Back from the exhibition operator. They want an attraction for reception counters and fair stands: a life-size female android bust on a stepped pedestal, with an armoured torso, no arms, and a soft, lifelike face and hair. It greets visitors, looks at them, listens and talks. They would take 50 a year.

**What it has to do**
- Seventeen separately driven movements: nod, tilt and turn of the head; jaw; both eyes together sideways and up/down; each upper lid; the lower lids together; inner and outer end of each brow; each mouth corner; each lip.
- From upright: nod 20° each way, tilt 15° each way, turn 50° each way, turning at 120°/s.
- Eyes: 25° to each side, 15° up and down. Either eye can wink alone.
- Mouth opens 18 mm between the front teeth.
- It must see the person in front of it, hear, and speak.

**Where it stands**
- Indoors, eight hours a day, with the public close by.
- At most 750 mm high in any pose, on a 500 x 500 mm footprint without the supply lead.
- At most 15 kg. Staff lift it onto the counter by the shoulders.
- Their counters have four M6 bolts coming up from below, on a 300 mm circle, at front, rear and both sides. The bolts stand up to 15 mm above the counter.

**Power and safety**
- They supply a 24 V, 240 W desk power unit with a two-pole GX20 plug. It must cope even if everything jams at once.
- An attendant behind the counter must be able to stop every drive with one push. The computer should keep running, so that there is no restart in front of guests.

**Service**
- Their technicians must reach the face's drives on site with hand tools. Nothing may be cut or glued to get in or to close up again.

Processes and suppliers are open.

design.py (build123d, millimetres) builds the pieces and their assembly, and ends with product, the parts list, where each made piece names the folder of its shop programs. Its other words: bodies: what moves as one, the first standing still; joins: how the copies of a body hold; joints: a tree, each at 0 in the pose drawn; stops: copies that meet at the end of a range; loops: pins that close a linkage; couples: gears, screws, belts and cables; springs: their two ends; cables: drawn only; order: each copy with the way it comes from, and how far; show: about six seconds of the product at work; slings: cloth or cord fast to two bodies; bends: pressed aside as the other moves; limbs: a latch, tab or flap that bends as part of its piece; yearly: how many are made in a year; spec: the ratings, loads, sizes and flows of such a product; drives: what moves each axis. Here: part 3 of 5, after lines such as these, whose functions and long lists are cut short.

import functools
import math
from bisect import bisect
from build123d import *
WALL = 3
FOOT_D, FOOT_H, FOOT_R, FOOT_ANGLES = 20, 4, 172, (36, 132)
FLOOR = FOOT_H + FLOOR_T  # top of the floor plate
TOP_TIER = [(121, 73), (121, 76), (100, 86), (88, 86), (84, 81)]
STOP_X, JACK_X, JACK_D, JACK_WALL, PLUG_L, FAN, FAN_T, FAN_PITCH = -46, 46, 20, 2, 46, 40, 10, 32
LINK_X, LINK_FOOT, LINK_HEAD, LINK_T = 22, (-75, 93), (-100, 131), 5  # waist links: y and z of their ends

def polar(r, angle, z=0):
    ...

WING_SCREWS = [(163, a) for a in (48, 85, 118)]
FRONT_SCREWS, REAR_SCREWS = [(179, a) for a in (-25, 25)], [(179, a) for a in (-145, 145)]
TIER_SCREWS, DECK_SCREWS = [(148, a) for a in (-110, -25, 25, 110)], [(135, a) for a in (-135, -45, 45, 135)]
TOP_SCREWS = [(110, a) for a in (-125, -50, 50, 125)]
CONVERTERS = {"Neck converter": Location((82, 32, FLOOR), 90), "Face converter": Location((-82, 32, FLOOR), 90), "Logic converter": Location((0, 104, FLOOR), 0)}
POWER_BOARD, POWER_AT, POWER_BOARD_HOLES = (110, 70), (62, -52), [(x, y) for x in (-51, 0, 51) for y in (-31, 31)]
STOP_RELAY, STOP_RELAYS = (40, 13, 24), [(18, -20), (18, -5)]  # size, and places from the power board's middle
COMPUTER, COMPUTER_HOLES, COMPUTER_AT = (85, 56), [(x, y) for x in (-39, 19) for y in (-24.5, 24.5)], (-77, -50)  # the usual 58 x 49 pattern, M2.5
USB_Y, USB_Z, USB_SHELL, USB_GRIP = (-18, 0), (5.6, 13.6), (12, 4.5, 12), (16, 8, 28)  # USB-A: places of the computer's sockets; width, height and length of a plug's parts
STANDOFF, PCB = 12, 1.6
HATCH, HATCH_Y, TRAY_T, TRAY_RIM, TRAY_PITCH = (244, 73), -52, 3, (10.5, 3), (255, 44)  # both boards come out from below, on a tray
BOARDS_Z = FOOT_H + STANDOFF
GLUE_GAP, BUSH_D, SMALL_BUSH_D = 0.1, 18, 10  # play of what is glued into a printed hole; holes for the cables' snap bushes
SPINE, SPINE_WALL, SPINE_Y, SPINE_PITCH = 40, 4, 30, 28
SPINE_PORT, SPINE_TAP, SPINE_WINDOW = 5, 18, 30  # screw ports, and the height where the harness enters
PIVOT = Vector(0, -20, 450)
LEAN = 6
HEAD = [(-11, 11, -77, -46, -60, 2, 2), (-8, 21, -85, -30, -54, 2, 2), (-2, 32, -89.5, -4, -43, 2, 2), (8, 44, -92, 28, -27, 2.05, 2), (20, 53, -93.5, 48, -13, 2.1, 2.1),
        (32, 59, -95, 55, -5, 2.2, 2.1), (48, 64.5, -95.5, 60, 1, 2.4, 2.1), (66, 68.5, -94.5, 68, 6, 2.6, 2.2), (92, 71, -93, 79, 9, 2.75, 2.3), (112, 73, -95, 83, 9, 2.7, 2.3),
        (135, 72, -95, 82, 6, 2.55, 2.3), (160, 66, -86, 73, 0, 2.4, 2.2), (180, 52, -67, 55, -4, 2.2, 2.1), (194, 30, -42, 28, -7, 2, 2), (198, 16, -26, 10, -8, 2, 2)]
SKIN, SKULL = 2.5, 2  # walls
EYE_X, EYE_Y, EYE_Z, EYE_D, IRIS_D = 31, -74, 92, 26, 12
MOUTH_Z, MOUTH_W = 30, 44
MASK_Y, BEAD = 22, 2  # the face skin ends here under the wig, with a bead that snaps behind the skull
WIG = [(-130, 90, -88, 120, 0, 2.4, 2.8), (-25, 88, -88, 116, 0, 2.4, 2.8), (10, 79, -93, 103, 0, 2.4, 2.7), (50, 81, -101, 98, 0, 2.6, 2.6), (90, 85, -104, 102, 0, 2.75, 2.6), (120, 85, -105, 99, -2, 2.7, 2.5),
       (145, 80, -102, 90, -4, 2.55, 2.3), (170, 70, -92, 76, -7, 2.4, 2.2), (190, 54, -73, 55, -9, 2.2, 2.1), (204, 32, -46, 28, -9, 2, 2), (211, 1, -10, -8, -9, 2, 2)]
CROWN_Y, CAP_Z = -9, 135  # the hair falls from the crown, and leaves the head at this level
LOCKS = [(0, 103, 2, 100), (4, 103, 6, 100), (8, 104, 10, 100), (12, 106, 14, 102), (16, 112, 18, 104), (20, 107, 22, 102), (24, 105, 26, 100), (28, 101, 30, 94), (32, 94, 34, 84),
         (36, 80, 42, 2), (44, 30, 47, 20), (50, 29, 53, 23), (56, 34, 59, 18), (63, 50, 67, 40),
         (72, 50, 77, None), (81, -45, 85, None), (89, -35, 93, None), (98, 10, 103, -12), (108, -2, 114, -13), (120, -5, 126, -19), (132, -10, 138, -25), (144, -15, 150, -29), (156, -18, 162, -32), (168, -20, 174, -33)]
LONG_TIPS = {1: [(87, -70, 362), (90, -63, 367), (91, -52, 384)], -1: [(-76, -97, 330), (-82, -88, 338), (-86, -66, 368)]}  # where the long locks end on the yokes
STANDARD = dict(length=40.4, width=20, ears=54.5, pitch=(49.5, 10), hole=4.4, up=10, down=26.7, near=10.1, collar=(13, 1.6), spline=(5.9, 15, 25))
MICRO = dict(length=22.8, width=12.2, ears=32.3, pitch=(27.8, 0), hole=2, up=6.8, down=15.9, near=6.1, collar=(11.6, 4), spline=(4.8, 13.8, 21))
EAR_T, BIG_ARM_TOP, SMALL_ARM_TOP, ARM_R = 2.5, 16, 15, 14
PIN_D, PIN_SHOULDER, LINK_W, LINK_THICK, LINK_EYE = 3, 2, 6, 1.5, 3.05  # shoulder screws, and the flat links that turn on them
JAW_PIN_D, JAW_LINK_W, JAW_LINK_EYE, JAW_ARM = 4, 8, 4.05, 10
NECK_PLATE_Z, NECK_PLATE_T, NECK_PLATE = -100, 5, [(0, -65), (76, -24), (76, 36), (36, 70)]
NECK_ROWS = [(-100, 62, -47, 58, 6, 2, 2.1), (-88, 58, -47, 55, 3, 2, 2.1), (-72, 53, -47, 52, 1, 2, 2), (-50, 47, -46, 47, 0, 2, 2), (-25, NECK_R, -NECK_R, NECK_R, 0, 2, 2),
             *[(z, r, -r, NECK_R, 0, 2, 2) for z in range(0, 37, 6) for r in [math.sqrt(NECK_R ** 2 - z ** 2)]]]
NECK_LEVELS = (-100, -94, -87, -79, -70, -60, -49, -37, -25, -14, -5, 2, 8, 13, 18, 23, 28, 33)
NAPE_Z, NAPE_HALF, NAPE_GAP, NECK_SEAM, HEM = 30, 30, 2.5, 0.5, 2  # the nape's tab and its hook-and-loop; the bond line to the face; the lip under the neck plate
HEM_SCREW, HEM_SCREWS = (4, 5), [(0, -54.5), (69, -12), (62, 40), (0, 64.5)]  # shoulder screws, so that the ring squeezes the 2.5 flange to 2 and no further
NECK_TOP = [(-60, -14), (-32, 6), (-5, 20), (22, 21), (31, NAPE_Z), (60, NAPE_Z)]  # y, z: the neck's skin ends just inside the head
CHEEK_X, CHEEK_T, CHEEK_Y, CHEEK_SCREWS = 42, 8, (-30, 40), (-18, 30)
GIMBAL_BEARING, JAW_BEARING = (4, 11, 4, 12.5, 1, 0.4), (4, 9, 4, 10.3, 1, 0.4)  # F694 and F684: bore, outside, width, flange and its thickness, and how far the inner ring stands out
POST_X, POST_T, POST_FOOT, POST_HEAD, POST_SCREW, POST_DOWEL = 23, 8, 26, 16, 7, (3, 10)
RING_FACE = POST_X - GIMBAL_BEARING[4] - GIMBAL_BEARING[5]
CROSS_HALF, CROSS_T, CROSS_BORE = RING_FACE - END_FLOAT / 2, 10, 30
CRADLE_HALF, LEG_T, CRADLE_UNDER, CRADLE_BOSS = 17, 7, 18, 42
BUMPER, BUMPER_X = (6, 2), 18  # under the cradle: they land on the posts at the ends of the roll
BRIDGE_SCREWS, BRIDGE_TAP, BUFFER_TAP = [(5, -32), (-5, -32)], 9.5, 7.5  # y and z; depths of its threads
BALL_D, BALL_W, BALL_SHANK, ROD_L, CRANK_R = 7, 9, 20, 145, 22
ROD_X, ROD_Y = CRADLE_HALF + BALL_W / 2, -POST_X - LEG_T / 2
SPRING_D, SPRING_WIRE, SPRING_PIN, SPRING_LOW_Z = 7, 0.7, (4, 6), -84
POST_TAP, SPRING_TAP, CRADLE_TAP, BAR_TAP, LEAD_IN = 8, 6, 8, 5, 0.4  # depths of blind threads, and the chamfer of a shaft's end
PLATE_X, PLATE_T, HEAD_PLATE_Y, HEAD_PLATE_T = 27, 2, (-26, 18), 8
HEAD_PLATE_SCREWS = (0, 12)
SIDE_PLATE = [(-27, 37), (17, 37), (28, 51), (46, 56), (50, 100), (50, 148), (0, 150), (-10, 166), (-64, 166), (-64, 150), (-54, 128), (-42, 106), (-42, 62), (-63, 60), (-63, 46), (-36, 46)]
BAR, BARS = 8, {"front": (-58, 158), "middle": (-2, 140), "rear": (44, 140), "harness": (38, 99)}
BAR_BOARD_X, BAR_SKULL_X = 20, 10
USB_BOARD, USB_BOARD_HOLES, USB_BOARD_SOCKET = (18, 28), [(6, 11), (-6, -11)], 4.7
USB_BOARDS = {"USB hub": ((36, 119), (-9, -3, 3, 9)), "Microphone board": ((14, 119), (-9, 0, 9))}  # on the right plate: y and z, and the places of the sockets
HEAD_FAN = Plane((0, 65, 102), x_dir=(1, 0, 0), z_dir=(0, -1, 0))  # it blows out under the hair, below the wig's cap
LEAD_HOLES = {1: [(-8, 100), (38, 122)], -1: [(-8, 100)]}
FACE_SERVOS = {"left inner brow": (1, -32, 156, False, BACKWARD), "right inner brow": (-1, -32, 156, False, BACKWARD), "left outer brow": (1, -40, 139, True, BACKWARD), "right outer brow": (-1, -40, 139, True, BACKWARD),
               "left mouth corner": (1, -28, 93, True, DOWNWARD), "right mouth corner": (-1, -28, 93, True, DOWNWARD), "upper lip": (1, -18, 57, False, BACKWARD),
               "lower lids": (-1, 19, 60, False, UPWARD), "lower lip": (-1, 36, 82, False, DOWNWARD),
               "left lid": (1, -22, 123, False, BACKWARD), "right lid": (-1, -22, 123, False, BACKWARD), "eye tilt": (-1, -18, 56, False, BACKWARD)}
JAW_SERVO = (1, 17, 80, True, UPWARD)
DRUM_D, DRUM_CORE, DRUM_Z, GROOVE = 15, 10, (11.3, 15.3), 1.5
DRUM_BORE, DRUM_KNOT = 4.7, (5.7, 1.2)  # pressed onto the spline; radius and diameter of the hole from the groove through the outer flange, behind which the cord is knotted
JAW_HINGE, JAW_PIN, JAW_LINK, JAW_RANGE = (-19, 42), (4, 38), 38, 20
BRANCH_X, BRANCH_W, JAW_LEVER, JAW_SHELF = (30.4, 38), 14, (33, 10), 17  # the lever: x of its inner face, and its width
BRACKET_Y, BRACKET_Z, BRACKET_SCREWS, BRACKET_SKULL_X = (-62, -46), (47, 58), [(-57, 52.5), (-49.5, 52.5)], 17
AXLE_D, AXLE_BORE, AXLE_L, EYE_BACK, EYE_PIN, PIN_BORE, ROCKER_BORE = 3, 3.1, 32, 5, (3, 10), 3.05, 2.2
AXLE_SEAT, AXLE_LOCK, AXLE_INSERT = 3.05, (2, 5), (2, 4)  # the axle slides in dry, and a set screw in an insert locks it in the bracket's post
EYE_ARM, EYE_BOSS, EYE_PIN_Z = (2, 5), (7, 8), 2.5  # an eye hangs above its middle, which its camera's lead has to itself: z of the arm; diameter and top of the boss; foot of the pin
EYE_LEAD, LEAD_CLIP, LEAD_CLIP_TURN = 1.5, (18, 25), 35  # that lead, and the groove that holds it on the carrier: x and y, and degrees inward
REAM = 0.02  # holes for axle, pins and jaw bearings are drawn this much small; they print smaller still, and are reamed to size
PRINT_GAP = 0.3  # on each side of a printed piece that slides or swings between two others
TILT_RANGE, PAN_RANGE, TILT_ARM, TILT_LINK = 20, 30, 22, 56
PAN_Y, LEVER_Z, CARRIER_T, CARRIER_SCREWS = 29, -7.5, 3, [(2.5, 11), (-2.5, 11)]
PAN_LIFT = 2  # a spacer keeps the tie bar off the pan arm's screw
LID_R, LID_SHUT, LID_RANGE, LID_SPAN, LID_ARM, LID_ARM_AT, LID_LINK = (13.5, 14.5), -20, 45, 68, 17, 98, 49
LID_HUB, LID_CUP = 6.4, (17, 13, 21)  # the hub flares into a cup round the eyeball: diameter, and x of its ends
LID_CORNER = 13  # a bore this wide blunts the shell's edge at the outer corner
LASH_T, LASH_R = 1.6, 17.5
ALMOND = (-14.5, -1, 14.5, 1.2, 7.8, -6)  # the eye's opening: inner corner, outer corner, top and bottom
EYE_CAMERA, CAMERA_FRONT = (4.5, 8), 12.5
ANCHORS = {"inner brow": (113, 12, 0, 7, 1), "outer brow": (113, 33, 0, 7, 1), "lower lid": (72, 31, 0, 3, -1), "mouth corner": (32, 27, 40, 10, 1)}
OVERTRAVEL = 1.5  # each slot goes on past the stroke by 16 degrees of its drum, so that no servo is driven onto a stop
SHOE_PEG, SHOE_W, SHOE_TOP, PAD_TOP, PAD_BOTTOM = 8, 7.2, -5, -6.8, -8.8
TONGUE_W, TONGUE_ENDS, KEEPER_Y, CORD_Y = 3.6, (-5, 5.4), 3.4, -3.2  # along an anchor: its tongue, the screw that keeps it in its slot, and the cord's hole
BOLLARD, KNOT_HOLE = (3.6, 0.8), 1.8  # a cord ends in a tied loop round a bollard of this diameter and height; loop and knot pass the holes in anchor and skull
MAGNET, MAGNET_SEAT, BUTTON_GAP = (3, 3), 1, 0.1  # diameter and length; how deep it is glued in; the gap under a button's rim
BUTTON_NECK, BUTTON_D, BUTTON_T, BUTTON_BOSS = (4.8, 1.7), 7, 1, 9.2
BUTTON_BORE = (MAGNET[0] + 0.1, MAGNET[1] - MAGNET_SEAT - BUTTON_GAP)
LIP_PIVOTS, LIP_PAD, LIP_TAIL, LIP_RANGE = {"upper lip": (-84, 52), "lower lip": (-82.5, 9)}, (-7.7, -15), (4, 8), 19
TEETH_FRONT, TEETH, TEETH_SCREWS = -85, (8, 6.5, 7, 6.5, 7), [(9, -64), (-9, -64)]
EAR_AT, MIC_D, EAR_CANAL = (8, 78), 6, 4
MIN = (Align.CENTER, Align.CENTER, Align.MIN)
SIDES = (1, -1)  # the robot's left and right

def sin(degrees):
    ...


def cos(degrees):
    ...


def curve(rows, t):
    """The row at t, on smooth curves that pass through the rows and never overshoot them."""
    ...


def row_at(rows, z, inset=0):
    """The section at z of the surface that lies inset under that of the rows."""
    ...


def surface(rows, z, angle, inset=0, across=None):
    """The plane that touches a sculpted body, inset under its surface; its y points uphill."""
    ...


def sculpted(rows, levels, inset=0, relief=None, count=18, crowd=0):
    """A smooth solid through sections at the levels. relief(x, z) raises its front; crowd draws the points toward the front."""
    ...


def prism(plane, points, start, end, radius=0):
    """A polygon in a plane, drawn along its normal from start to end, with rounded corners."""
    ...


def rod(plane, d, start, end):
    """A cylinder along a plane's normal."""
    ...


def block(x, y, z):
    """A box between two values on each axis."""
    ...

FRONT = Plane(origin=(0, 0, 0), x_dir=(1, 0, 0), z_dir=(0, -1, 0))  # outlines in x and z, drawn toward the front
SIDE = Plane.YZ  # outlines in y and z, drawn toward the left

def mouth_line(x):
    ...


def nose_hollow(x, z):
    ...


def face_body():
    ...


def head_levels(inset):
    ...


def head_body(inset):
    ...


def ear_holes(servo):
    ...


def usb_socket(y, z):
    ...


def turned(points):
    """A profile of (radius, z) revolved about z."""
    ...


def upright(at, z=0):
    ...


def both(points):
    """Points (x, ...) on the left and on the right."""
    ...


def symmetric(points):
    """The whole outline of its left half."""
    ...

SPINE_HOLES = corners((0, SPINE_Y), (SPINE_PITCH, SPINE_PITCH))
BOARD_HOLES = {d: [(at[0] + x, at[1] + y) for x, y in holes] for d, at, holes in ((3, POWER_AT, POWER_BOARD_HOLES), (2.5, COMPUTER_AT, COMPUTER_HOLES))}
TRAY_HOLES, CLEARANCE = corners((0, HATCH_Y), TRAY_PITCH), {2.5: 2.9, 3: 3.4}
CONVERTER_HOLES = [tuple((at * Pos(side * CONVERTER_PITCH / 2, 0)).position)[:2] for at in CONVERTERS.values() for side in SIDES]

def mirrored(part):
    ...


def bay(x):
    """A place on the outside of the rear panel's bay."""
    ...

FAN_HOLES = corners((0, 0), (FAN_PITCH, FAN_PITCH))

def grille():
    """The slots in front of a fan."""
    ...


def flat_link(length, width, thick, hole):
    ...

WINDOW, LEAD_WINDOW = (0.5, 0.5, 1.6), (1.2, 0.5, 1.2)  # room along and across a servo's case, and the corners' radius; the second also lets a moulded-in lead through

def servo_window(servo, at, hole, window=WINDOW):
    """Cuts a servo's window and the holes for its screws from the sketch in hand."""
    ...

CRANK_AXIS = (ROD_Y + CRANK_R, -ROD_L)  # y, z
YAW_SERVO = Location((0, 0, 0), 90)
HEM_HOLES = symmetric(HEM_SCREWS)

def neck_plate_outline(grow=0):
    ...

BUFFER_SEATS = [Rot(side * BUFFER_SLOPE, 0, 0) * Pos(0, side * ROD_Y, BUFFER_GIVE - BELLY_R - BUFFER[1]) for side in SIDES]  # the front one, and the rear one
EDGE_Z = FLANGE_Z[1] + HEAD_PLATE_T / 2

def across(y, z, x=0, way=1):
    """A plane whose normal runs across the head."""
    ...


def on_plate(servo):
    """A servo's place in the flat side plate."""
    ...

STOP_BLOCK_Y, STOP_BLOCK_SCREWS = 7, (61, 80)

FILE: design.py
def side_plate(side):
    """Lies flat: its x is the robot's y, its y the robot's z."""
    with BuildPart() as plate:
        with BuildSketch() as sketch:
            Polygon(*SIDE_PLATE, align=None)
            fillet(sketch.vertices(), 3)
            for servo in FACE_SERVOS.values():
                if servo[0] == side:
                    servo_window(MICRO, on_plate(servo), 2, LEAD_WINDOW)
            if side == JAW_SERVO[0]:
                servo_window(STANDARD, on_plate(JAW_SERVO), 4.5, LEAD_WINDOW)
            small = BRACKET_SCREWS + [(STOP_BLOCK_Y, z) for z in STOP_BLOCK_SCREWS] * (side < 0)
            boards = [(2.5, [(y + dy, z + dz) for (y, z), _ in USB_BOARDS.values() for dy, dz in USB_BOARD_HOLES])] * (side < 0)
            for d, places in ((4.2, [JAW_HINGE]), (3.4, [(y, EDGE_Z) for y in HEAD_PLATE_SCREWS] + list(BARS.values())), (2.4, small), (SMALL_BUSH_D, LEAD_HOLES[side]), *boards):
                with Locations(*places):
                    Circle(d / 2, mode=Mode.SUBTRACT)
        extrude(amount=PLATE_T)
    return plate.part


def make_left_plate():
    return side_plate(1)


def make_right_plate():
    return side_plate(-1)


def make_frame_bar():
    with BuildPart() as bar:
        Box(2 * PLATE_X, BAR, BAR)
        add([rod(across(0, 0, side * PLATE_X, -side), 3, 0, BAR_TAP) for side in SIDES], mode=Mode.SUBTRACT)
        add([rod(upright((side * BAR_BOARD_X, 0)), 2.5, -BAR, BAR) for side in SIDES] + [rod(FRONT.shift_origin((side * BAR_SKULL_X, 0, 0)), 3, -BAR, BAR) for side in SIDES], mode=Mode.SUBTRACT)
    return bar.part


GROOVE_Z = sum(DRUM_Z) / 2


def make_drum():
    low, high = DRUM_Z
    with BuildPart() as drum:
        add(rod(Plane.XY, DRUM_D, low, high))
        add(rod(Plane.XY, 20, GROOVE_Z - GROOVE / 2, GROOVE_Z + GROOVE / 2) - rod(Plane.XY, DRUM_CORE, 0, 20), mode=Mode.SUBTRACT)
        add([rod(Plane.XY, DRUM_BORE, low, MICRO["spline"][1]), rod(Plane.XY, 2.2, low, high), rod(upright((DRUM_KNOT[0], 0)), DRUM_KNOT[1], GROOVE_Z, high)], mode=Mode.SUBTRACT)
    return drum.part


CORD_X = PLATE_X - GROOVE_Z
STOP_HOLES = [FACE_SERVOS["lower lids"][2] + DRUM_CORE / 2 + dz for dz in (-0.2, 3)] + [FACE_SERVOS["lower lip"][2] - DRUM_CORE / 2]


LINER_SEAT, CORD_HOLE, LINER_FLOOR = 2.1, 1, 1.5  # a liner stands on the floor of its seat, and only the cord goes through


def make_liner_block():
    with BuildPart() as stop:
        add(block((-PLATE_X, 3 - CORD_X), (STOP_BLOCK_Y - 2.8, STOP_BLOCK_Y + 2.8), (STOP_BLOCK_SCREWS[0] - 3, STOP_BLOCK_SCREWS[1] + 3)))
        add([rod(across(STOP_BLOCK_Y, z, -PLATE_X), 1.7, 0, 7) for z in STOP_BLOCK_SCREWS], mode=Mode.SUBTRACT)
        for z in STOP_HOLES:
            back = Plane((-CORD_X, STOP_BLOCK_Y + 2.8, z), z_dir=(0, -1, 0))
            add([rod(back, CORD_HOLE, 0, 10), rod(back, LINER_SEAT, LINER_FLOOR, 10)], mode=Mode.SUBTRACT)
    return stop.part


def limb(a, b, wide, x):
    """A flat bar with round ends between two points (y, z), between two values of x."""
    side = Vector(b[1] - a[1], a[0] - b[0]).normalized() * (wide / 2)
    body = prism(SIDE, [tuple(Vector(*p) + side * s)[:2] for p, s in ((a, 1), (b, 1), (b, -1), (a, -1))], min(x), max(x))
    return body.fuse(rod(across(*a), wide, *x), rod(across(*b), wide, *x)).clean()


ROCKER_HALF, ROCKER_PIN = 8, (2, 24)


def rocker_lugs(pivot, root):
    add([limb(pivot, root, 5.5, (side * (ROCKER_HALF + PRINT_GAP), side * ROCKER_PIN[1] / 2)) for side in SIDES])
    add(rod(across(*pivot), ROCKER_PIN[0] + GLUE_GAP - REAM, -14, 14), mode=Mode.SUBTRACT)


AXLE_BOSS = EYE_Z + AXLE_D / 2 + AXLE_LOCK[1]  # its top
LID_SEAT, LID_SEAT_WAY, LID_SEAT_L = (25, -60, 68), (-8, 14, -8), 4  # the lower lids' liners stand in seats on the bracket, in line with their cords: floor, way and depth


def lid_seat(side):
    return Plane((side * LID_SEAT[0], *LID_SEAT[1:]), z_dir=(side * LID_SEAT_WAY[0], *LID_SEAT_WAY[1:]))


def make_eye_bracket():
    (front, back), (low, high) = BRACKET_Y, BRACKET_Z
    with BuildPart() as bracket:
        add([block((-PLATE_X, PLATE_X), BRACKET_Y, BRACKET_Z), block((-12, 12), (EYE_Y - 1, front), (low, high - 2))])
        add([limb((EYE_Y + 3, high - 4), (EYE_Y, high + 10), 7, (-3, 3)), limb((EYE_Y, high + 10), (EYE_Y, EYE_Z), 7, (-3, 3))])
        rocker_lugs(LIP_PIVOTS["upper lip"], (EYE_Y + 1, 51))
        lock = upright((0, EYE_Y), AXLE_BOSS)
        add(lock.location * block((-3, 3), (-3.5, 3.5), (EYE_Z - AXLE_BOSS, 0)))
        add([rod(across(EYE_Y, EYE_Z), AXLE_SEAT - REAM, -5, 5), rod(lock, AXLE_INSERT[0] + 1, -AXLE_INSERT[1] - 0.3, 0), rod(lock, AXLE_LOCK[0] + 0.2, EYE_Z - AXLE_BOSS, 0)], mode=Mode.SUBTRACT)
        for seat in map(lid_seat, SIDES):
            middle = seat.offset(LID_SEAT_L / 2 - 0.5).origin
            add([rod(seat, LINER_SEAT + 3, -LINER_FLOOR, LID_SEAT_L), rod(upright(middle), 4.5, high - 1, middle.Z)])
            add([rod(seat, CORD_HOLE, -5, 0), rod(seat, LINER_SEAT, 0, 8), Solid.make_cone(LINER_SEAT / 2, LINER_SEAT / 2 + 1, 1, seat.offset(LID_SEAT_L - LEAD_IN))], mode=Mode.SUBTRACT)
        add([rod(across(*p, side * PLATE_X, -side), 1.7, 0, 6.8) for side in SIDES for p in BRACKET_SCREWS], mode=Mode.SUBTRACT)
        add([rod(upright(p), 1.7, low, low + 6.5) for p in TEETH_SCREWS] + [rod(Plane((side * BRACKET_SKULL_X, front, 52.5), z_dir=(0, 1, 0)), 4, 0, 7) for side in SIDES], mode=Mode.SUBTRACT)
    return bracket.part


LINK_FACES = (PLATE_X - SMALL_ARM_TOP - PIN_SHOULDER, PLATE_X - SMALL_ARM_TOP)  # x of the two faces between which a link runs


def make_tilt_fork():
    """Built about the middle of the eye axle."""
    under = -CARRIER_T / 2
    with BuildPart() as fork:
        add([limb((0, 0), (7, -4), 7, (side * 3.3, side * 7.3)) for side in SIDES])
        add(block((-7.3, 7.3), (7, 14.5), (under - 4.5, under)))
        add(block((-8, 8), (6.5, 20), (under, 5)), mode=Mode.SUBTRACT)
        add([limb((0, 0), (0, -TILT_ARM), 6, (-4, -7.3)), rod(across(0, -TILT_ARM), 6, -LINK_FACES[0], -4)])
        add([rod(SIDE, AXLE_BORE - REAM, -10, 10), rod(across(0, -TILT_ARM), 1.6, -12, 0), *[rod(upright(p), 1.7, -10, 0) for p in CARRIER_SCREWS]], mode=Mode.SUBTRACT)
    return fork.part


PAN_SERVO = Plane((0, PAN_Y, LEVER_Z + PAN_LIFT + SMALL_ARM_TOP), x_dir=(0, -1, 0), z_dir=(0, 0, -1))
PAN_HOLES = [tuple(PAN_SERVO.from_local_coords(p))[:2] for p in ear_holes(MICRO)]


def lead_clip(side):
    """Its normal runs along a camera's lead, away from the eye."""
    return Plane((side * LEAD_CLIP[0], LEAD_CLIP[1], 0), x_dir=(0, 0, 1), z_dir=(-side * sin(LEAD_CLIP_TURN), cos(LEAD_CLIP_TURN), 0))


def make_eye_carrier():
    seat, (low, high) = PAN_SERVO.origin.Z - EAR_T, EYE_ARM
    with BuildPart() as carrier:
        with BuildSketch():
            with Locations((0, 25)):
                RectangleRounded(2 * EYE_X + 5, 8, 2)
            with Locations((0, 31)):
                RectangleRounded(15.6, 47, 2)
            with Locations(*CARRIER_SCREWS):
                Circle(1.2, mode=Mode.SUBTRACT)
        extrude(amount=CARRIER_T / 2, both=True)
        for z, y, length in ((0, 25, 8), (low, 14.5, 29)):  # risers and arms
            with BuildSketch(Plane.XY.offset(z)), Locations(*both([(EYE_X, y)])):
                RectangleRounded(5, length, 2)
            extrude(amount=high - z)
        with Locations(*both([(EYE_X, 0, low)])):
            Cylinder(EYE_BOSS[0] / 2, EYE_BOSS[1] - low, align=MIN)
            Cylinder((PIN_BORE - REAM) / 2, EYE_BOSS[1] - low, align=MIN, mode=Mode.SUBTRACT)
        with BuildSketch(), Locations(*both([LEAD_CLIP])):  # the bar is deeper under the grooves, into which the leads are pressed from above
            RectangleRounded(14, 7, 2)
        extrude(amount=-CARRIER_T - 1)
        add([cut for clip in map(lead_clip, SIDES) for cut in (rod(clip, EYE_LEAD + 0.1, -7, 7), clip.location * block((0, 2), (-0.6, 0.6), (-7, 7)))], mode=Mode.SUBTRACT)
        add(block((-7.8, 7.8), (PAN_HOLES[1][1] - 3, PAN_HOLES[0][1] + 3), (0, seat)))
        add([PAN_SERVO.location * block((MICRO["near"] + 0.3, MICRO["near"] - MICRO["length"] - 0.3), (-6.4, 6.4), (-5, 15)), *[rod(upright(p), 1.6, -2, seat) for p in PAN_HOLES]], mode=Mode.SUBTRACT)
    return carrier.part


IRIS_SEAT = -10

def make_eyeball():
    with BuildPart() as eye:
        Sphere(EYE_D / 2, rotation=(90, 0, 0))
        add(block((-20, 20), (EYE_BACK, 20), (-20, 20)), mode=Mode.SUBTRACT)
        with BuildSketch(Plane.XY.offset(LEVER_Z)), Locations((0, (ARM_R + 4) / 2)):
            SlotCenterToCenter(ARM_R - 4, 5.5, rotation=90)
        extrude(amount=5.3)
        room, low = EYE_BOSS[0] / 2 + PRINT_GAP, EYE_ARM[0] - PRINT_GAP
        add([block((-7.5, 7.5), (-2, 10), (low, EYE_ARM[1] + PRINT_GAP)), block((-room, room), (-room, 10), (low, EYE_BOSS[1] + PRINT_GAP))], mode=Mode.SUBTRACT)  # for the carrier's arm and boss
        add(rod(FRONT, EYE_CAMERA[0] + 0.1, -EYE_BACK, 20), mode=Mode.SUBTRACT)  # the camera goes in from behind; its lead leaves through the eye's middle, by a mouth that widens for the glance
        add(prism(Plane.XY, symmetric([(2, -2.5), (3.2, 1), (7, EYE_BACK + 0.5)]), -EYE_LEAD, low + 1), mode=Mode.SUBTRACT)
        add([rod(FRONT, IRIS_D + 0.1, -IRIS_SEAT, 20), rod(Plane.XY, EYE_PIN[0] + GLUE_GAP, EYE_BOSS[1], 20), rod(upright((0, ARM_R)), 1.6, -10, 0)], mode=Mode.SUBTRACT)
    return eye.part


def make_iris():
    with BuildPart() as iris:
        Sphere(EYE_D / 2, rotation=(90, 0, 0))
        add(rod(FRONT, IRIS_D, -IRIS_SEAT, 20), mode=Mode.INTERSECT)
        add(rod(FRONT, EYE_CAMERA[0] + 0.1, 0, 20), mode=Mode.SUBTRACT)
    return iris.part


def make_tie_bar():
    with BuildPart() as bar:
        with BuildSketch() as sketch:
            SlotCenterToCenter(2 * EYE_X, LINK_W)
            with Locations((0, PAN_Y / 2)):
                SlotCenterToCenter(PAN_Y, LINK_W, rotation=90)
            fillet([v for v in sketch.vertices() if abs(v.Y - LINK_W / 2) < 0.01 and abs(v.X) < LINK_W], 4)
            with Locations((EYE_X, 0), (-EYE_X, 0), (0, PAN_Y)):
                Circle(LINK_EYE / 2, mode=Mode.SUBTRACT)
        extrude(amount=LINK_THICK)
    return bar.part


def make_lid_link():
    return flat_link(LID_LINK, LINK_W, LINK_THICK, LINK_EYE)


def make_tilt_link():
    return flat_link(TILT_LINK, LINK_W, LINK_THICK, LINK_EYE)


def make_jaw_link():
    return flat_link(JAW_LINK, JAW_LINK_W, LINK_THICK, JAW_LINK_EYE)


def raised(r, angle):
    """The point (y, z) at a distance from an axis, so many degrees up from straight ahead."""
    return -r * cos(angle), r * sin(angle)


@functools.cache
def make_left_lid():
    """Built about the middle of the eye axle, with the lower face of its lashes level."""
    inner, outer = LID_R
    pin = raised(LID_ARM, LID_ARM_AT)
    with BuildPart() as lid:
        with Locations((EYE_X, 0, 0)):
            Sphere(outer, rotation=(0, 90, 0))
        add(prism(SIDE, [(-0.5, LASH_T), raised(30, LID_SPAN), (-30, 30), (-30, LASH_T)], 0, EYE_X + 12.5), mode=Mode.INTERSECT)
        add([rod(SIDE, LID_HUB, 7.6, LID_CUP[1]), limb((0, 0), pin, 5.5, (7.6, LINK_FACES[0])), rod(across(*pin), 5.5, 4.8, LINK_FACES[0])])
        behind = prism(SIDE, [(0, 0), raised(30, LID_SPAN), (30, 30), (30, -30), raised(30, -60)], EYE_X - inner, EYE_X)  # the eyeball comes in this way
        add(Solid.make_cone(LID_HUB / 2, LID_CUP[0] / 2, LID_CUP[2] - LID_CUP[1], SIDE.offset(LID_CUP[1])) - behind)
        with Locations((EYE_X, 0, 0)):
            Sphere(inner, rotation=(0, 90, 0), mode=Mode.SUBTRACT)
        add([rod(SIDE, AXLE_BORE - REAM, 0, EYE_X), rod(SIDE, LID_CORNER, EYE_X, EYE_X + outer), rod(across(*pin), 1.6, 0, 12)], mode=Mode.SUBTRACT)
    return lid.part


def make_right_lid():
    return mirrored(make_left_lid())


def make_lashes():
    with BuildPart() as lashes:
        with BuildSketch():
            with Locations((0, -1)):
                Ellipse(13.2, LASH_R - 1)
            Circle(LID_R[0] + 0.1, mode=Mode.SUBTRACT)
            with Locations((0, 12.5)):
                Rectangle(40, 42, mode=Mode.SUBTRACT)
        extrude(amount=LASH_T)
    return lashes.part


def button_body():
    """A button's outside, with its rim on z = 0."""
    d, high = BUTTON_NECK
    return turned([(0, 0), (d / 2, 0), (d / 2, high), (BUTTON_D / 2, high), (BUTTON_D / 2, high + BUTTON_T), (0, high + BUTTON_T)])


def make_skin_button():
    with BuildPart() as button:
        add(button_body())
        Cylinder(BUTTON_BORE[0] / 2, BUTTON_BORE[1], align=MIN, mode=Mode.SUBTRACT)
    return button.part


def magnet_seat(face):
    add(rod(face, MAGNET[0] + GLUE_GAP, -MAGNET_SEAT, 1), mode=Mode.SUBTRACT)


LIP_FACE = FRONT.shift_origin((0, 0, LIP_PAD[1])).offset(-LIP_PAD[0])  # where a rocker's magnet stands
LIP_PLACES = {name: Pos(0, *pivot) * Rot(0, turn, 0) for (name, pivot), turn in zip(LIP_PIVOTS.items(), (0, 180))}


def make_lip_rocker():
    """Built about its pin, as it hangs for the upper lip."""
    y, z = LIP_PAD
    with BuildPart() as rocker:
        add([rod(SIDE, 5, -ROCKER_HALF, ROCKER_HALF), limb((0, 0), (y + 2.2, z + 9), 3, (-4, 4)), limb((y + 2.2, z + 9), (y + 1.7, z), 3, (-4, 4)), limb((0, 0), LIP_TAIL, 4.5, (4.5, ROCKER_HALF))])
        add(block((-8, 8), (y, y + 2.7), (z - 2.7, z + 2.7)))
        magnet_seat(LIP_FACE)
        add([rod(SIDE, ROCKER_BORE - REAM, -10, 10), rod(across(*LIP_TAIL), 1.2, 0, 10)], mode=Mode.SUBTRACT)
    return rocker.part


def dental_arch(front, base, gum, tips):
    """Ten teeth on a gum: the plate lies between base and gum, the teeth reach to tips."""
    at = lambda x: front + 2.2 + x * x / 24
    places, x = [], 0
    for wide in TEETH:
        step = wide / math.hypot(1, (x + 2) / 12)
        places += [(Location((side * (x + step / 2), at(x + step / 2)), side * math.degrees(math.atan((x + step / 2) / 12))), wide) for side in SIDES]
        x += step
    with BuildPart() as arch:
        with BuildSketch(Plane.XY.offset(base)):
            with BuildLine():
                Bezier((-x - 3, at(x) + 3), (0, 2 * (front - 0.5) - at(x) - 3), (x + 3, at(x) + 3))
                Line((x + 3, at(x) + 3), (-x - 3, at(x) + 3))
            make_face()
            with Locations(*TEETH_SCREWS):
                Circle(1.2, mode=Mode.SUBTRACT)
        extrude(amount=gum - base)
        with BuildSketch(Plane.XY.offset(gum)):
            for place, wide in places:
                with Locations(place):
                    RectangleRounded(wide + 0.2, 3.6, 1.6)
        extrude(amount=tips - gum)
    return arch.part


def make_upper_teeth():
    return dental_arch(TEETH_FRONT, BRACKET_Z[0], BRACKET_Z[0] - 3, MOUTH_Z + 0.5)


def make_lower_teeth():
    return dental_arch(TEETH_FRONT + 2, JAW_SHELF, JAW_SHELF + 3, MOUTH_Z - 0.5)


TONGUE_SIZE, TONGUE_Y = (12.5, 16, 5), -68


def make_tongue():
    with BuildPart() as tongue:
        for z, f in ((0, 1), (0.6, 0.85), (1, 0.45)):
            with BuildSketch(Plane.XY.offset(z * TONGUE_SIZE[2])):
                Ellipse(f * TONGUE_SIZE[0] / 2, f * TONGUE_SIZE[1] / 2)
        loft()
    return tongue.part


JAW_FACE = PLATE_X + PLATE_T + BIG_ARM_TOP
JAW_STOP = (-6, -68, 1)  # where the lower lip's liner ends
CHIN_FACE = surface(HEAD, -0.5, 0, SKIN + 1)  # where the jaw's magnet stands, which takes the skin's chin along


def make_jaw():
    inside, (lever_x, lever_w) = head_body(SKIN + 1.2), JAW_LEVER
    with BuildPart() as jaw:  # under the chin it ends early, so that it opens clear of the throat
        add(head_body(SKIN + 0.3) & prism(SIDE, [(-110, -20), (-78, -20), (-76, -6), (-62, 3), (-48, 14), (-48, 24), (-62, 24), (-74, JAW_SHELF), (-110, JAW_SHELF)], -70, 70))
        add(head_body(SKIN + SKULL), mode=Mode.SUBTRACT)
        add([limb(JAW_HINGE, (-57, 14), BRANCH_W, (side * BRANCH_X[0], side * BRANCH_X[1])) & inside for side in SIDES])
        add([block((-50, 50), (-76, -58), (JAW_SHELF - 5, JAW_SHELF)) & inside, block((JAW_STOP[0] - 3, JAW_STOP[0] + 3), (JAW_STOP[1] - 2, JAW_STOP[1] + 3), (JAW_STOP[2] - 2.5, JAW_SHELF - 1))])
        add(rod(CHIN_FACE, BUTTON_BOSS + 3, -2.5, 0) & inside)
        add(block((-12.5, 12.5), (-110, -78), (5, 30)), mode=Mode.SUBTRACT)
        add([limb(JAW_HINGE, JAW_PIN, lever_w, (lever_x, JAW_FACE)), rod(across(*JAW_HINGE), BRANCH_W, BRANCH_X[1], JAW_FACE)])
        rocker_lugs(LIP_PIVOTS["lower lip"], (-74, JAW_SHELF - 3))
        add([rod(across(*JAW_HINGE), JAW_BEARING[1] + GLUE_GAP - REAM, -50, 50), rod(across(*JAW_PIN), 4, JAW_FACE - 7, 50)], mode=Mode.SUBTRACT)
        front = Plane((JAW_STOP[0], JAW_STOP[1] - 2, JAW_STOP[2]), z_dir=(0, 1, 0))
        add([rod(front, CORD_HOLE, -1, 10), rod(front, LINER_SEAT, LINER_FLOOR, 10)], mode=Mode.SUBTRACT)
        add([rod(upright(p), 1.7, 10, JAW_SHELF) for p in TEETH_SCREWS] + [rod(across(*LIP_PIVOTS["lower lip"]), 2.4, 12.4, 40)], mode=Mode.SUBTRACT)
        add(rod(CHIN_FACE, BUTTON_BOSS + 0.8, 0, 3), mode=Mode.SUBTRACT)
        magnet_seat(CHIN_FACE)
    return jaw.part


def anchor_plane(name, side):
    """An anchor's place at rest, on the skin: y runs along its stroke, and its tongue lies at the origin."""
    z, angle, slant, stroke, lead = ANCHORS[name]
    middle = lead * SHOE_PEG / 2 + stroke / 2  # the plane touches the skin at the middle of the anchor's pocket
    touch = surface(HEAD, z + middle * cos(slant), side * (angle + middle * sin(slant)))
    along = touch.y_dir * cos(slant) + touch.x_dir * (side * sin(slant))
    return Plane(touch.origin - along * (middle - lead * SHOE_PEG), x_dir=along.cross(touch.z_dir), z_dir=touch.z_dir)


TONGUE_END, SPIGOT_END = PAD_BOTTOM - PRINT_GAP, PAD_BOTTOM - 2.2  # the spigot leads the cord out below the keeper's head
LUG_Y, LUG_Z, LUG_T = {1: 7, -1: 5.5}, SPIGOT_END - 0.3, 2.4  # the cord's eye, past the end of the slot, for a leading and for a trailing shoe
SHOE_FACE = Plane((0, -SHOE_PEG, SHOE_TOP))  # where an anchor's magnet stands


def anchor_place(name, side):
    return anchor_plane(name, side).location * Rot(0, 0, 90 - 90 * ANCHORS[name][4])


def make_anchor():
    """The cord comes up through it and is tied in a loop round the bollard at the origin. The head of a screw keeps the loop on, and doesn't pinch it."""
    start, (bollard, high) = TONGUE_ENDS[0], BOLLARD
    with BuildPart() as anchor:
        with BuildSketch(Plane.XY.offset(PAD_TOP)), Locations((0, (2 - SHOE_PEG) / 2)):
            SlotCenterToCenter(SHOE_PEG + 2, SHOE_W, rotation=90)
        extrude(amount=SHOE_TOP - PAD_TOP)
        add([block((-TONGUE_W / 2, TONGUE_W / 2), y, (z, PAD_TOP)) for y, z in ((TONGUE_ENDS, TONGUE_END), ((start, 2 * CORD_Y - start), SPIGOT_END))])
        add(block((-SHOE_W, SHOE_W), (CORD_Y, SHOE_PEG), (SHOE_TOP - high, 0)), mode=Mode.SUBTRACT)
        add(rod(Plane.XY, bollard, PAD_TOP, SHOE_TOP))
        add([rod(upright((0, y)), d, -12, 0) for y, d in ((0, 1.6), (KEEPER_Y, 1.6), (CORD_Y, KNOT_HOLE))], mode=Mode.SUBTRACT)
        magnet_seat(SHOE_FACE)
    return anchor.part


@functools.cache
def cord_eye():
    """A lug under the skull, from y = 0 on; it is rounded all over, for the cord turns in it."""
    with BuildPart() as lug:
        with BuildSketch(FRONT):
            with Locations((0, LUG_Z + 1.5)):
                SlotCenterToCenter(3, KNOT_HOLE + 2 * 2.2, rotation=90)
            with Locations((0, LUG_Z)):
                Circle(KNOT_HOLE / 2, mode=Mode.SUBTRACT)
        extrude(amount=-LUG_T)
        fillet([e for face in lug.faces().filter_by(Plane.XZ) for e in face.edges()], 1)
    return lug.part


def neck_room(gap):
    """The neck, with a gap round it."""
    rows = [(z, half + gap, front - gap, back + gap, *rest) for z, half, front, back, *rest in NECK_ROWS]
    return sculpted(rows, [z for z in NECK_LEVELS if z > -40], count=10)


def skull_screws(where):
    """Seats of the screws that hold the face skull ("face") or the rear cover; each boss ends 3 under its seat."""
    if where == "face":
        spots = [(BAR_SKULL_X, BARS["front"][0] - BAR / 2 - WALL, BARS["front"][1]), (BRACKET_SKULL_X, BRACKET_Y[0] - WALL, 52.5)]
    else:
        spots = [(BAR_SKULL_X, BARS["rear"][0] + BAR / 2 + WALL, BARS["rear"][1])]
    return [Plane(p, z_dir=(0, -1 if where == "face" else 1, 0)) for p in both(spots)]


def mic_plane(side):
    row = row_at(HEAD, EAR_AT[1])
    return across(*EAR_AT, side * (row[0] - SKIN - 0.6), side)


def make_face_skull():
    pads, pockets = [], []
    for name, (_, _, _, stroke, lead) in ANCHORS.items():
        (low, high), (start, end) = (sorted(lead * y for y in ends) for ends in ((-SHOE_PEG - 5, 6), TONGUE_ENDS))
        travel = stroke + OVERTRAVEL
        lug = travel + LUG_Y[lead]
        eye = Pos(0, lug) * cord_eye()
        for side in SIDES:
            at = anchor_plane(name, side).location
            pads += [at * block((-6.5, 6.5), (low - 1.5, lug + LUG_T + 0.3), (PAD_BOTTOM, 5)), at * eye]
            pockets += [at * block((-4.8, 4.8), (low, high + travel), (PAD_TOP - 0.05, 8)), at * block((-TONGUE_W / 2 - PRINT_GAP, TONGUE_W / 2 + PRINT_GAP), (start, end + travel), (PAD_BOTTOM - 0.5, 0))]
    bosses = [rod(p, 9, -WALL, 40) for p in skull_screws("face")] + [rod(mic_plane(side), MIC_D + 4, -5, 5) for side in SIDES]
    with BuildPart() as skull:
        add(head_body(SKIN + 0.1) & block((-90, 90), (-120, MASK_Y - BEAD), (MOUTH_Z, 220)))
        add(head_body(SKIN + SKULL).cut(*pads, *bosses), mode=Mode.SUBTRACT)
        add([*pockets, *[rod(p, 6.4, 0, 50) for p in skull_screws("face")], *[rod(p, 3.4, -5, 1) for p in skull_screws("face")]], mode=Mode.SUBTRACT)
        add([rod(FRONT.shift_origin((side * EYE_X, 0, EYE_Z)), 2 * LID_R[1] + 1.8, 60, 120) for side in SIDES] + [prism(FRONT, symmetric([(19, 20), (19, 42), (12, 47), (12, 57)]), 70, 120, 2)], mode=Mode.SUBTRACT)
        add([rod(mic_plane(side), MIC_D + 0.1, -8, 8) for side in SIDES], mode=Mode.SUBTRACT)
    return skull.part


def make_rear_cover():
    nape, slots = block((-NAPE_HALF, NAPE_HALF), (0, 100), (0, NAPE_Z)), HEAD_FAN * grille()  # a land for the neck skin's hook-and-loop
    duct = HEAD_FAN.location * (block((-FAN / 2 - 1, FAN / 2 + 1), (-FAN / 2 - 1, FAN / 2 + 1), (-30, 0)) - rod(Plane.XY, FAN - 2.6, -30, 0))
    with BuildPart() as cover:
        add(head_body(0) & block((-90, 90), (MASK_Y + 0.3, 120), (-20, 220)))
        add(head_body(SKIN).cut(nape, duct, *[rod(p, 9, -WALL, 50) for p in skull_screws("rear")]), mode=Mode.SUBTRACT)
        add([neck_room(NAPE_GAP), *[rod(p, 6.4, 0, 50) for p in skull_screws("rear")], *[rod(p, 3.4, -5, 1) for p in skull_screws("rear")]], mode=Mode.SUBTRACT)
        add([HEAD_FAN.location * rod(upright(p), 4, -7, 0) for p in FAN_HOLES], mode=Mode.SUBTRACT)
        extrude(slots, amount=-30, mode=Mode.SUBTRACT)
    return cover.part


# ======== Skin and hair ========
HEAD_AT = Pos(PIVOT) * Rot(0, -LEAN, 0)


def eye_opening(side):
    x0, z0, x1, z1, top, bottom = ALMOND
    at = lambda x, z: Vector(side * (EYE_X + x), EYE_Y - 2, EYE_Z + z)
    lids = [Edge.make_spline([at(x0, z0), at(-shift - 7, 0.72 * z), at(-shift, z), at(8, 0.72 * z + 0.4), at(x1, z1)]) for z, shift in ((top, 0.5), (bottom, -1))]
    return Solid.extrude(Face(Wire(lids)), (0, -40, 0))


def face_openings():
    """What the mould's cavity and side pieces form through the skin: eyes, mouth and ear canals."""
    line = [Vector(x, -80, mouth_line(x)) for x in [MOUTH_W * (k / 12 - 0.5) * 0.96 for k in range(13)]]
    upper, lower = ([p + Vector(0, 0, gap) for p in line] for gap in (0.5, -0.5))
    slit = Wire([Edge.make_spline(upper), Edge.make_line(upper[-1], lower[-1]), Edge.make_spline(lower[::-1]), Edge.make_line(lower[0], upper[0])])
    return [*[eye_opening(side) for side in SIDES], Solid.extrude(Face(slit), (0, -40, 0)), *[rod(mic_plane(side), EAR_CANAL, 0, 8) for side in SIDES]]


@functools.cache
def face_outside():
    """The face with its ears, as far back as the skin goes."""
    with BuildPart() as face:
        add(face_body())
        for side in SIDES:
            with BuildSketch(mic_plane(side).offset(-6)), Locations((-1, 4)):
                Ellipse(11, 22)
            extrude(amount=12.5)
            add(rod(mic_plane(side), 13, SKIN + 0.2, 10), mode=Mode.SUBTRACT)
        add(block((-100, 100), (MASK_Y, 150), (-30, 230)), mode=Mode.SUBTRACT)
        add([Plane((side * 7, -103, 49), z_dir=(0, -0.45, -1)).location * Solid.make_sphere(3) for side in SIDES], mode=Mode.SUBTRACT)  # nostrils
    return face.part


@functools.cache
def face_room():
    """What the mould's core forms: the inside, with the bosses and undercut sockets for the buttons."""
    faces = [anchor_place(name, side) * SHOE_FACE.location for name in ANCHORS for side in SIDES] + [place * LIP_FACE.location for place in LIP_PLACES.values()] + [CHIN_FACE.location]
    rims, button = [face * Pos(0, 0, BUTTON_GAP) for face in faces], button_body()
    with BuildPart() as room:
        add(sculpted(HEAD, head_levels(SKIN), SKIN, nose_hollow, 26, 0.7))
        add(block((-100, 100), (MASK_Y - BEAD, 150), (32, 230)) - head_body(SKIN + SKULL), mode=Mode.SUBTRACT)
        add([at * rod(Plane.XY, BUTTON_BOSS, 0, 7) for at in rims], mode=Mode.SUBTRACT)
        add([at * part for at in rims for part in (button, rod(Plane.XY, BUTTON_NECK[0], -1, 1))])
        with Locations(*[(side * EYE_X, EYE_Y, EYE_Z) for side in SIDES]):
            Sphere(LID_R[1] + 0.4, rotation=(0, 0, 90))
        add(neck_room(NECK_SEAM))
    return room.part


def make_face_skin():  # face and neck are moulded apart, so that each leaves its mould, and bonded into one skin under the jaw
    """Both skins are of platinum silicone, Shore 00-30: with the mouth wide open, the cheeks pull 0.5 N m at the jaw."""
    with BuildPart() as skin:
        add(face_outside())
        add(face_room(), mode=Mode.SUBTRACT)
        add(face_openings(), mode=Mode.SUBTRACT)
    return skin.part


@functools.cache
def neck_body(inset):
    levels = NECK_LEVELS if not inset else (NECK_LEVELS[0] - 1, *NECK_LEVELS[1:-1], NECK_LEVELS[-1] + 1)
    return sculpted(NECK_ROWS, levels, inset, count=10)


def round_plate(grow, low, high):
    """The neck plate's outline, grown, between two levels from the plate's top."""
    return Solid.extrude(Pos(0, 0, NECK_PLATE_Z + low) * neck_plate_outline(grow).face(), (0, 0, high - low))


def neck_outside():
    """The neck with its flange, which the hem ring clamps onto the neck plate, and the hem that hooks round the plate's rim."""
    hem = round_plate(HEM, -NECK_PLATE_T - HEM, SKIN)
    with BuildPart() as neck:
        add([neck_body(0), hem])
        add(prism(SIDE, [*NECK_TOP, (60, 50), (-60, 50)], -60, 60), mode=Mode.SUBTRACT)
    return neck.part


def neck_hollow():
    plate, opening = round_plate(0, -NECK_PLATE_T, 0), round_plate(-HEM, -NECK_PLATE_T - HEM, -NECK_PLATE_T)
    with BuildPart() as hollow:
        add([neck_body(SKIN), plate, opening, *[rod(upright(p, NECK_PLATE_Z), HEM_SCREW[0], -1, SKIN + 1) for p in HEM_HOLES]])
    return hollow.part


def make_neck_skin():
    outside, hollow = neck_outside(), neck_hollow()
    with BuildPart() as skin:
        add(outside)
        add(hollow, mode=Mode.SUBTRACT)
    return skin.part


def reach(rows, z, angle):
    """The point of a sculpted body in a direction from the crown's upright."""
    half, front, back, mid, full_front, full_back = curve(rows, z)
    low, high = 0, 200
    for _ in range(22):
        r = (low + high) / 2
        x, y = r * sin(angle), CROWN_Y - r * cos(angle) - mid
        n, depth = (full_front, mid - front) if y < 0 else (full_back, back - mid)
        low, high = (r, high) if abs(x / half) ** n + abs(y / depth) ** n < 1 else (low, r)
    return Vector(r * sin(angle), CROWN_Y - r * cos(angle), z)


def strand(angle, end, swell, tip=None):
    """The section through the hair in one direction, from the crown to its end."""
    out, crown = polar(1, angle), HEAD[-1][0]
    outer = lambda z: reach(WIG, z, angle) + out * (swell * min((WIG[-1][0] - z) / 30, 1))
    cap = [outer(z) for z in (211, 209, 205, 198, 188, 173, 155, CAP_Z)]
    lining = [Vector(cap[0].X, cap[0].Y, crown + 0.3), *[reach(HEAD, z, angle) + out * 0.4 + Vector(0, 0, 0.3) for z in (crown, 195, 189, 180, 168, 152)], reach(HEAD, CAP_Z, angle) + out * 0.4]
    steps = [k / 6 for k in range(1, 7)]
    fall = [outer(CAP_Z + (end - CAP_Z) * t) for t in steps]
    if tip:
        fall = [p + (tip - fall[-1]) * t ** 3 for p, t in zip(fall, steps)]
    thick = (cap[-1] - lining[-1]).length
    under = [p - out * (1.2 + (thick - 1.2) * (1 - t) ** 2.2) for p, t in zip(fall, steps)]
    spline = lambda points: Edge.make_spline(points, parameters=list(range(len(points))))
    return Wire([spline(cap), spline([cap[-1], *fall]), Edge.make_line(fall[-1], under[-1]), spline([*under[::-1], lining[-1]]), spline(lining[::-1]), Edge.make_line(lining[0], cap[0])])


def make_wig():
    halves = []
    for side in SIDES:
        tips = [(HEAD_AT.inverse() * Pos(p)).position for p in LONG_TIPS[side]]
        wires, last = [], None
        for (start, high, peak, end), after in zip(LOCKS, LOCKS[1:] + [(180, -20)]):
            tip = tips.pop(0) if end is None else None
            end = tip.Z if tip else end
            notch = (last + tip) / 2 + Vector(0, 6, 22) if tip and last else None
            middle, swell = (peak + after[0]) / 2, 0.2 if peak - start < 3 else 0.6  # the fringe lies flatter
            wires += [strand(side * start, notch.Z if notch else high, -swell, notch), strand(side * peak, end, swell, tip)]
            if not tip and after[0] - peak > 3.5:
                wires.append(strand(side * middle, 0.4 * end + 0.6 * after[1], 0.5))
            last = tip
        halves.append(wires)
    back = strand(180, -20, -0.6)
    with BuildPart() as wig:
        add(Solid.make_loft([back, *halves[1][:0:-1], *halves[0], back], ruled=True), clean=False)
    return wig.part


# ======== The build, step by step ========
# In neck and head, every screw that goes into metal, set screws and shoulder screws too, is fitted with medium threadlocker.
PLACES, BODIES, JOINS = {}, {"frame": []}, []
UP, DOWN, AHEAD, BEHIND, LEFT = Vector(0, 0, 1), Vector(0, 0, -1), Vector(0, -1, 0), Vector(0, 1, 0), Vector(1, 0, 0)
HAND = {1: "left", -1: "right"}
NECK_AT, STAND = Pos(PIVOT), Rot(0, 0, -90)


def xyz(v):
    """A point or a direction, as the robot stands."""
    return [round(c, 4) + 0 for c in (STAND * Pos(*v)).position]


def located(place):
    return place.location if isinstance(place, Plane) else place


def point(frame, *p):
    return (located(frame) * Pos(*p)).position


def way(frame, v=UP):
    return point(frame, *v) - located(frame).position


def put(name, places, body="frame"):
    """Notes copies of a piece on a body, and gives their names."""
    copies = []
    for place in places if isinstance(places, list) else [places]:
        PLACES.setdefault(name, []).append(located(place))
        copies.append(f"{name}-{len(PLACES[name])}")
    BODIES.setdefault(body, []).extend(copies)
    return copies


def join(copies, host, how):
    JOINS.extend([copy, host, how] for copy in copies)
    return copies


def step(copies, source=None, travel=30):
    return [{"put": copies, "from": xyz(source), "travel": travel} if source else {"put": copies}]


def by_way(copies, *moves):
    return [{"put": copies, "path": [xyz(move) for move in moves]}]


def drive_in(name, places, body="frame", travel=20, host=None, how="press"):
    """Screws, pins and inserts come along their own axes."""
    ways = {}
    for place in places:
        ways.setdefault(tuple(round(c, 4) for c in way(place)), []).extend(put(name, place, body))
    if host:
        join(sum(ways.values(), []), host, how)
    return [s for source, copies in ways.items() for s in step(copies, source, travel)]


def group(name, steps, source, travel):
    return [{"group": name, "steps": steps}, *step([f"@{name}"], source, travel)]


def under(places, z):
    return [Plane((*tuple(p)[:2], z), z_dir=DOWN) for p in places]


def over(places, z, frame=Location()):
    return [located(frame) * Pos(*tuple(p)[:2], z) for p in places]


def with_inserts(name, place, places, kind="Insert M3", body="frame"):
    """A printed piece with its heat-set inserts."""
    host = put(name, place, body)
    return step(host) + drive_in(kind, places, body, 12, host[0])  # their knurls are melted in, not pressed


def base_cover(name, screws, source, travel, more=list):
    places = [polar(*p) for p in screws]
    return group(name.lower(), with_inserts(name, Location(), under(places, FLOOR)) + more(), source, travel) + drive_in("Button screw M3x10", under(places, FOOT_H))


def top_tier():
    places, seat = [polar(*p) for p in TOP_SCREWS], TOP_TIER[0][1]
    links = [across(*LINK_FOOT, side * LINK_X, side) for side in SIDES]
    steps = with_inserts("Top tier", Location(), links) + drive_in("Short insert M3", under(places, seat), host="Top tier-1")
    return group("top tier", steps, UP, 30) + drive_in("Button screw M3x8", under(places, seat - WALL))


def rear_bay():
    fan = Plane(bay(0).offset(-WALL).origin, x_dir=LEFT, z_dir=AHEAD)
    steps = step(put("Stop button", bay(STOP_X)), BEHIND, 45) + step(put("Button nut", bay(STOP_X).offset(-WALL - 4)), AHEAD, 40)
    steps += step(put("Supply socket", bay(JACK_X).offset(-JACK_WALL)), AHEAD, 40) + drive_in("Socket nut", [bay(JACK_X)])
    return steps + step(put("Fan", fan), AHEAD, 40) + drive_in("Button screw M3x18", over(FAN_HOLES, 0, bay(0))) + drive_in("Lock nut M3", over(FAN_HOLES, FAN_T, fan))


def snap_bushes(name, places, host, body="frame"):
    return drive_in(name, places, body, 10, host)


USB_PLUGS = [Pos(*COMPUTER_AT, BOARDS_Z) * usb_socket(y, USB_Z[1]).location for y in USB_Y]  # of the chest camera and of the head's hub


def converters():
    """They come in through the hatch and slide to their places, the logic converter round the spine."""
    steps, aside = [], {"Logic converter": [AHEAD * 20, LEFT * 55]}
    for name, place in reversed(CONVERTERS.items()):
        moves = [UP, *aside.get(name, [])]
        steps += by_way(put(name, place), *moves, AHEAD * (sum(moves, place.position).Y - HATCH_Y), DOWN * 60)
    return steps + drive_in("Button screw M3x10", under(CONVERTER_HOLES, FOOT_H))


def tray():
    """It goes in last, from below, and comes out with nothing else undone."""
    low = FOOT_H - TRAY_T
    steps = step(put("Tray", Pos(0, 0, low)))
    for d, length in ((3, 8), (2.5, 6)):
        steps += drive_in(f"Standoff M{d}", over(BOARD_HOLES[d], FOOT_H)) + drive_in(f"Countersunk screw M{d}x{length}", under(BOARD_HOLES[d], low))
    relays = [(POWER_AT[0] + x, POWER_AT[1] + y) for x, y in STOP_RELAYS]
    board = step(put("Power board", Pos(*POWER_AT, BOARDS_Z))) + drive_in("Stop relay", over(relays, BOARDS_Z + PCB), host="Power board-1", how="glue")  # they are soldered in
    steps += group("power board", board, UP, 30) + step(put("Computer", Pos(*COMPUTER_AT, BOARDS_Z)), UP)
    for d, places in BOARD_HOLES.items():
        steps += drive_in(f"Button screw M{d}x6", over(places, BOARDS_Z + PCB))
    steps += drive_in("USB plug", USB_PLUGS, travel=USB_SHELL[2] + 1)
    return group("tray", steps, DOWN, 50) + drive_in("Countersunk screw M3x8", under(TRAY_HOLES, low))


def build_base():
    steps = step(put("Floor plate", Pos(0, 0, FOOT_H)))
    steps += step(join(put("Foot", over([polar(FOOT_R, side * a) for a in FOOT_ANGLES for side in SIDES], FOOT_H)), "Floor plate-1", "glue"), DOWN, 10)
    steps += step(put("Spine", Pos(0, SPINE_Y, FLOOR)), UP) + drive_in("Button screw M6x20", under(SPINE_HOLES, FOOT_H), travel=30)
    steps += snap_bushes("Snap bush", [Plane((0, SPINE_Y - SPINE / 2, FLOOR + SPINE_WINDOW), z_dir=AHEAD)], "Spine-1")
    steps += base_cover("Middle tier", TIER_SCREWS, UP, 250) + base_cover("Deck", DECK_SCREWS, UP, 250, top_tier)
    for side in SIDES:
        steps += base_cover(f"{HAND[side].title()} wing", [(r, side * a) for r, a in WING_SCREWS], LEFT * side, 120)
    steps += base_cover("Front panel", FRONT_SCREWS, AHEAD, 80) + base_cover("Rear panel", REAR_SCREWS, BEHIND, 120, rear_bay)
    return steps + converters() + tray() + step(put("Supply plug", bay(JACK_X).offset(-JACK_WALL)), BEHIND)


def meeting(a, ra, b, rb, side):
    """One of the two points (y, z) that lie ra from a and rb from b."""
    d = math.dist(a, b)
    turn = math.atan2(b[1] - a[1], b[0] - a[0]) + side * math.acos((ra * ra + d * d - rb * rb) / (2 * ra * d))
    return a[0] + ra * math.cos(turn), a[1] + ra * math.sin(turn)


def toward(start, end, normal):
    """A place at start, with its x toward end."""
    return Plane(start, x_dir=Vector(end) - Vector(start), z_dir=normal).location


def rod_ends(side):
    """The middles of a neck rod's two balls: on the cradle, and on the crank."""
    top = point(HEAD_AT, side * ROD_X, ROD_Y, 0) - PIVOT
    y, z = meeting(CRANK_AXIS, CRANK_R, (top.Y, top.Z), math.sqrt(ROD_L ** 2 - (top.X - side * ROD_X) ** 2), 1)
    return PIVOT + top, PIVOT + Vector(side * ROD_X, y, z)

def neck_drive(side):
    """A cheek with its servo and its rod."""
    hand, (top, foot) = HAND[side], rod_ends(side)
    servo = Plane(PIVOT + Vector(side * CHEEK_X, *CRANK_AXIS), x_dir=UP, z_dir=LEFT * -side)
    arm = toward(servo.origin, (servo.origin.X, foot.Y, foot.Z), servo.z_dir)
    up = (top - foot).normalized()
    eye = lambda end, z: Plane(end, x_dir=LEFT - up * up.X, z_dir=z)
    steps = step(put("Servo cheek", NECK_AT * across(0, 0, side * (CHEEK_X + CHEEK_T / 2) - CHEEK_T / 2).location))
    steps += step(put("Neck servo", servo) + put("Neck servo arm", arm, f"{hand} crank"), servo.z_dir, 50) + drive_in("Button screw M4x8", over(ear_holes(STANDARD), EAR_T, servo))
    link = step(put("Neck rod", eye(top - up * (BALL_SHANK / 2), up), f"{hand} rod"))
    link += step(put("Ball link", eye(top, up), f"{hand} rod") + put("Link ball", HEAD_AT * Pos(side * ROD_X, ROD_Y, 0), "cradle"), up)
    link += step(put("Ball link", eye(foot, -up), f"{hand} rod") + put("Link ball", Pos(foot), f"{hand} crank"), -up)
    steps += group(f"{hand} rod", link, servo.z_dir, 30) + drive_in("Cap screw M3x14", [Plane(foot + servo.z_dir * (BALL_W / 2), z_dir=servo.z_dir)], f"{hand} crank")
    return group(f"{hand} cheek", steps, UP, 30)


def flanged_bearing(name, place, host, outer_body, inner_body, how="press"):
    """It is put in from its flange's side."""
    return step(join(put(name, place, outer_body), host, how) + put(f"{name} ring", place, inner_body), -way(place), 10)


JAW_BEARING_L = JAW_BEARING[2] + 2 * JAW_BEARING[5]
YAW_SERVO_AT = NECK_AT * Pos(0, 0, NECK_PLATE_Z) * YAW_SERVO


def spring_ends(side):
    """The middles of a balance spring's two pins."""
    return point(HEAD_AT, side * (CRADLE_HALF + SPRING_PIN[1] / 2 + 1), -ROD_Y, 0), PIVOT + Vector(side * (POST_X + POST_T / 2), POST_FOOT / 2 + SPRING_PIN[1] / 2 + 1, SPRING_LOW_Z)


SPRING_PLAY = SPRING_D / 2 - SPRING_WIRE - SPRING_PIN[0] / 2 - 0.05
SPRING_L = {side: math.dist(*spring_ends(side)) - 2 * SPRING_PLAY for side in SIDES}


def post(side):
    """A post with its bearing."""
    host = put("Post", NECK_AT * across(0, 0, side * (POST_X + POST_T / 2) - POST_T / 2).location)
    return group(f"{HAND[side]} post", step(host) + flanged_bearing("Gimbal bearing", NECK_AT * across(0, 0, side * RING_FACE, side).location, host[0], "frame", "cross"), UP, 40)


def stop_bridge():
    steps = group("stop bridge", step(put("Stop bridge", NECK_AT)) + drive_in("Buffer", [NECK_AT * seat for seat in BUFFER_SEATS]), BEHIND, 50)
    return steps + drive_in("Cap screw M4x16", [NECK_AT * across(*p, side * (POST_X + POST_T), side).location for side in SIDES for p in BRIDGE_SCREWS])


def gimbal():
    """The cross on its roll bearings in the cradle."""
    end = lambda side, y: HEAD_AT * Plane((0, side * y, 0), z_dir=(0, side, 0)).location
    steps = step(put("Cradle", HEAD_AT, "cradle")) + step(join(put("Bumper", over(both([(BUMPER_X, 0)]), CRADLE_UNDER, HEAD_AT), "cradle"), "Cradle-1", "glue"), way(HEAD_AT, DOWN), 10)
    steps += [s for side in SIDES for s in flanged_bearing("Gimbal bearing", end(side, RING_FACE), "Cradle-1", "cradle", "cross")]
    steps += step(put("Cross", NECK_AT, "cross"), DOWN, 20) + drive_in("Gimbal pin", [end(side, CROSS_HALF) for side in SIDES], "cross")
    return [{"group": "gimbal", "steps": steps}] + by_way(["@gimbal"], BEHIND * 12, UP * 30) + drive_in("Gimbal pin", [NECK_AT * across(0, 0, side * CROSS_HALF, side).location for side in SIDES], "cross")
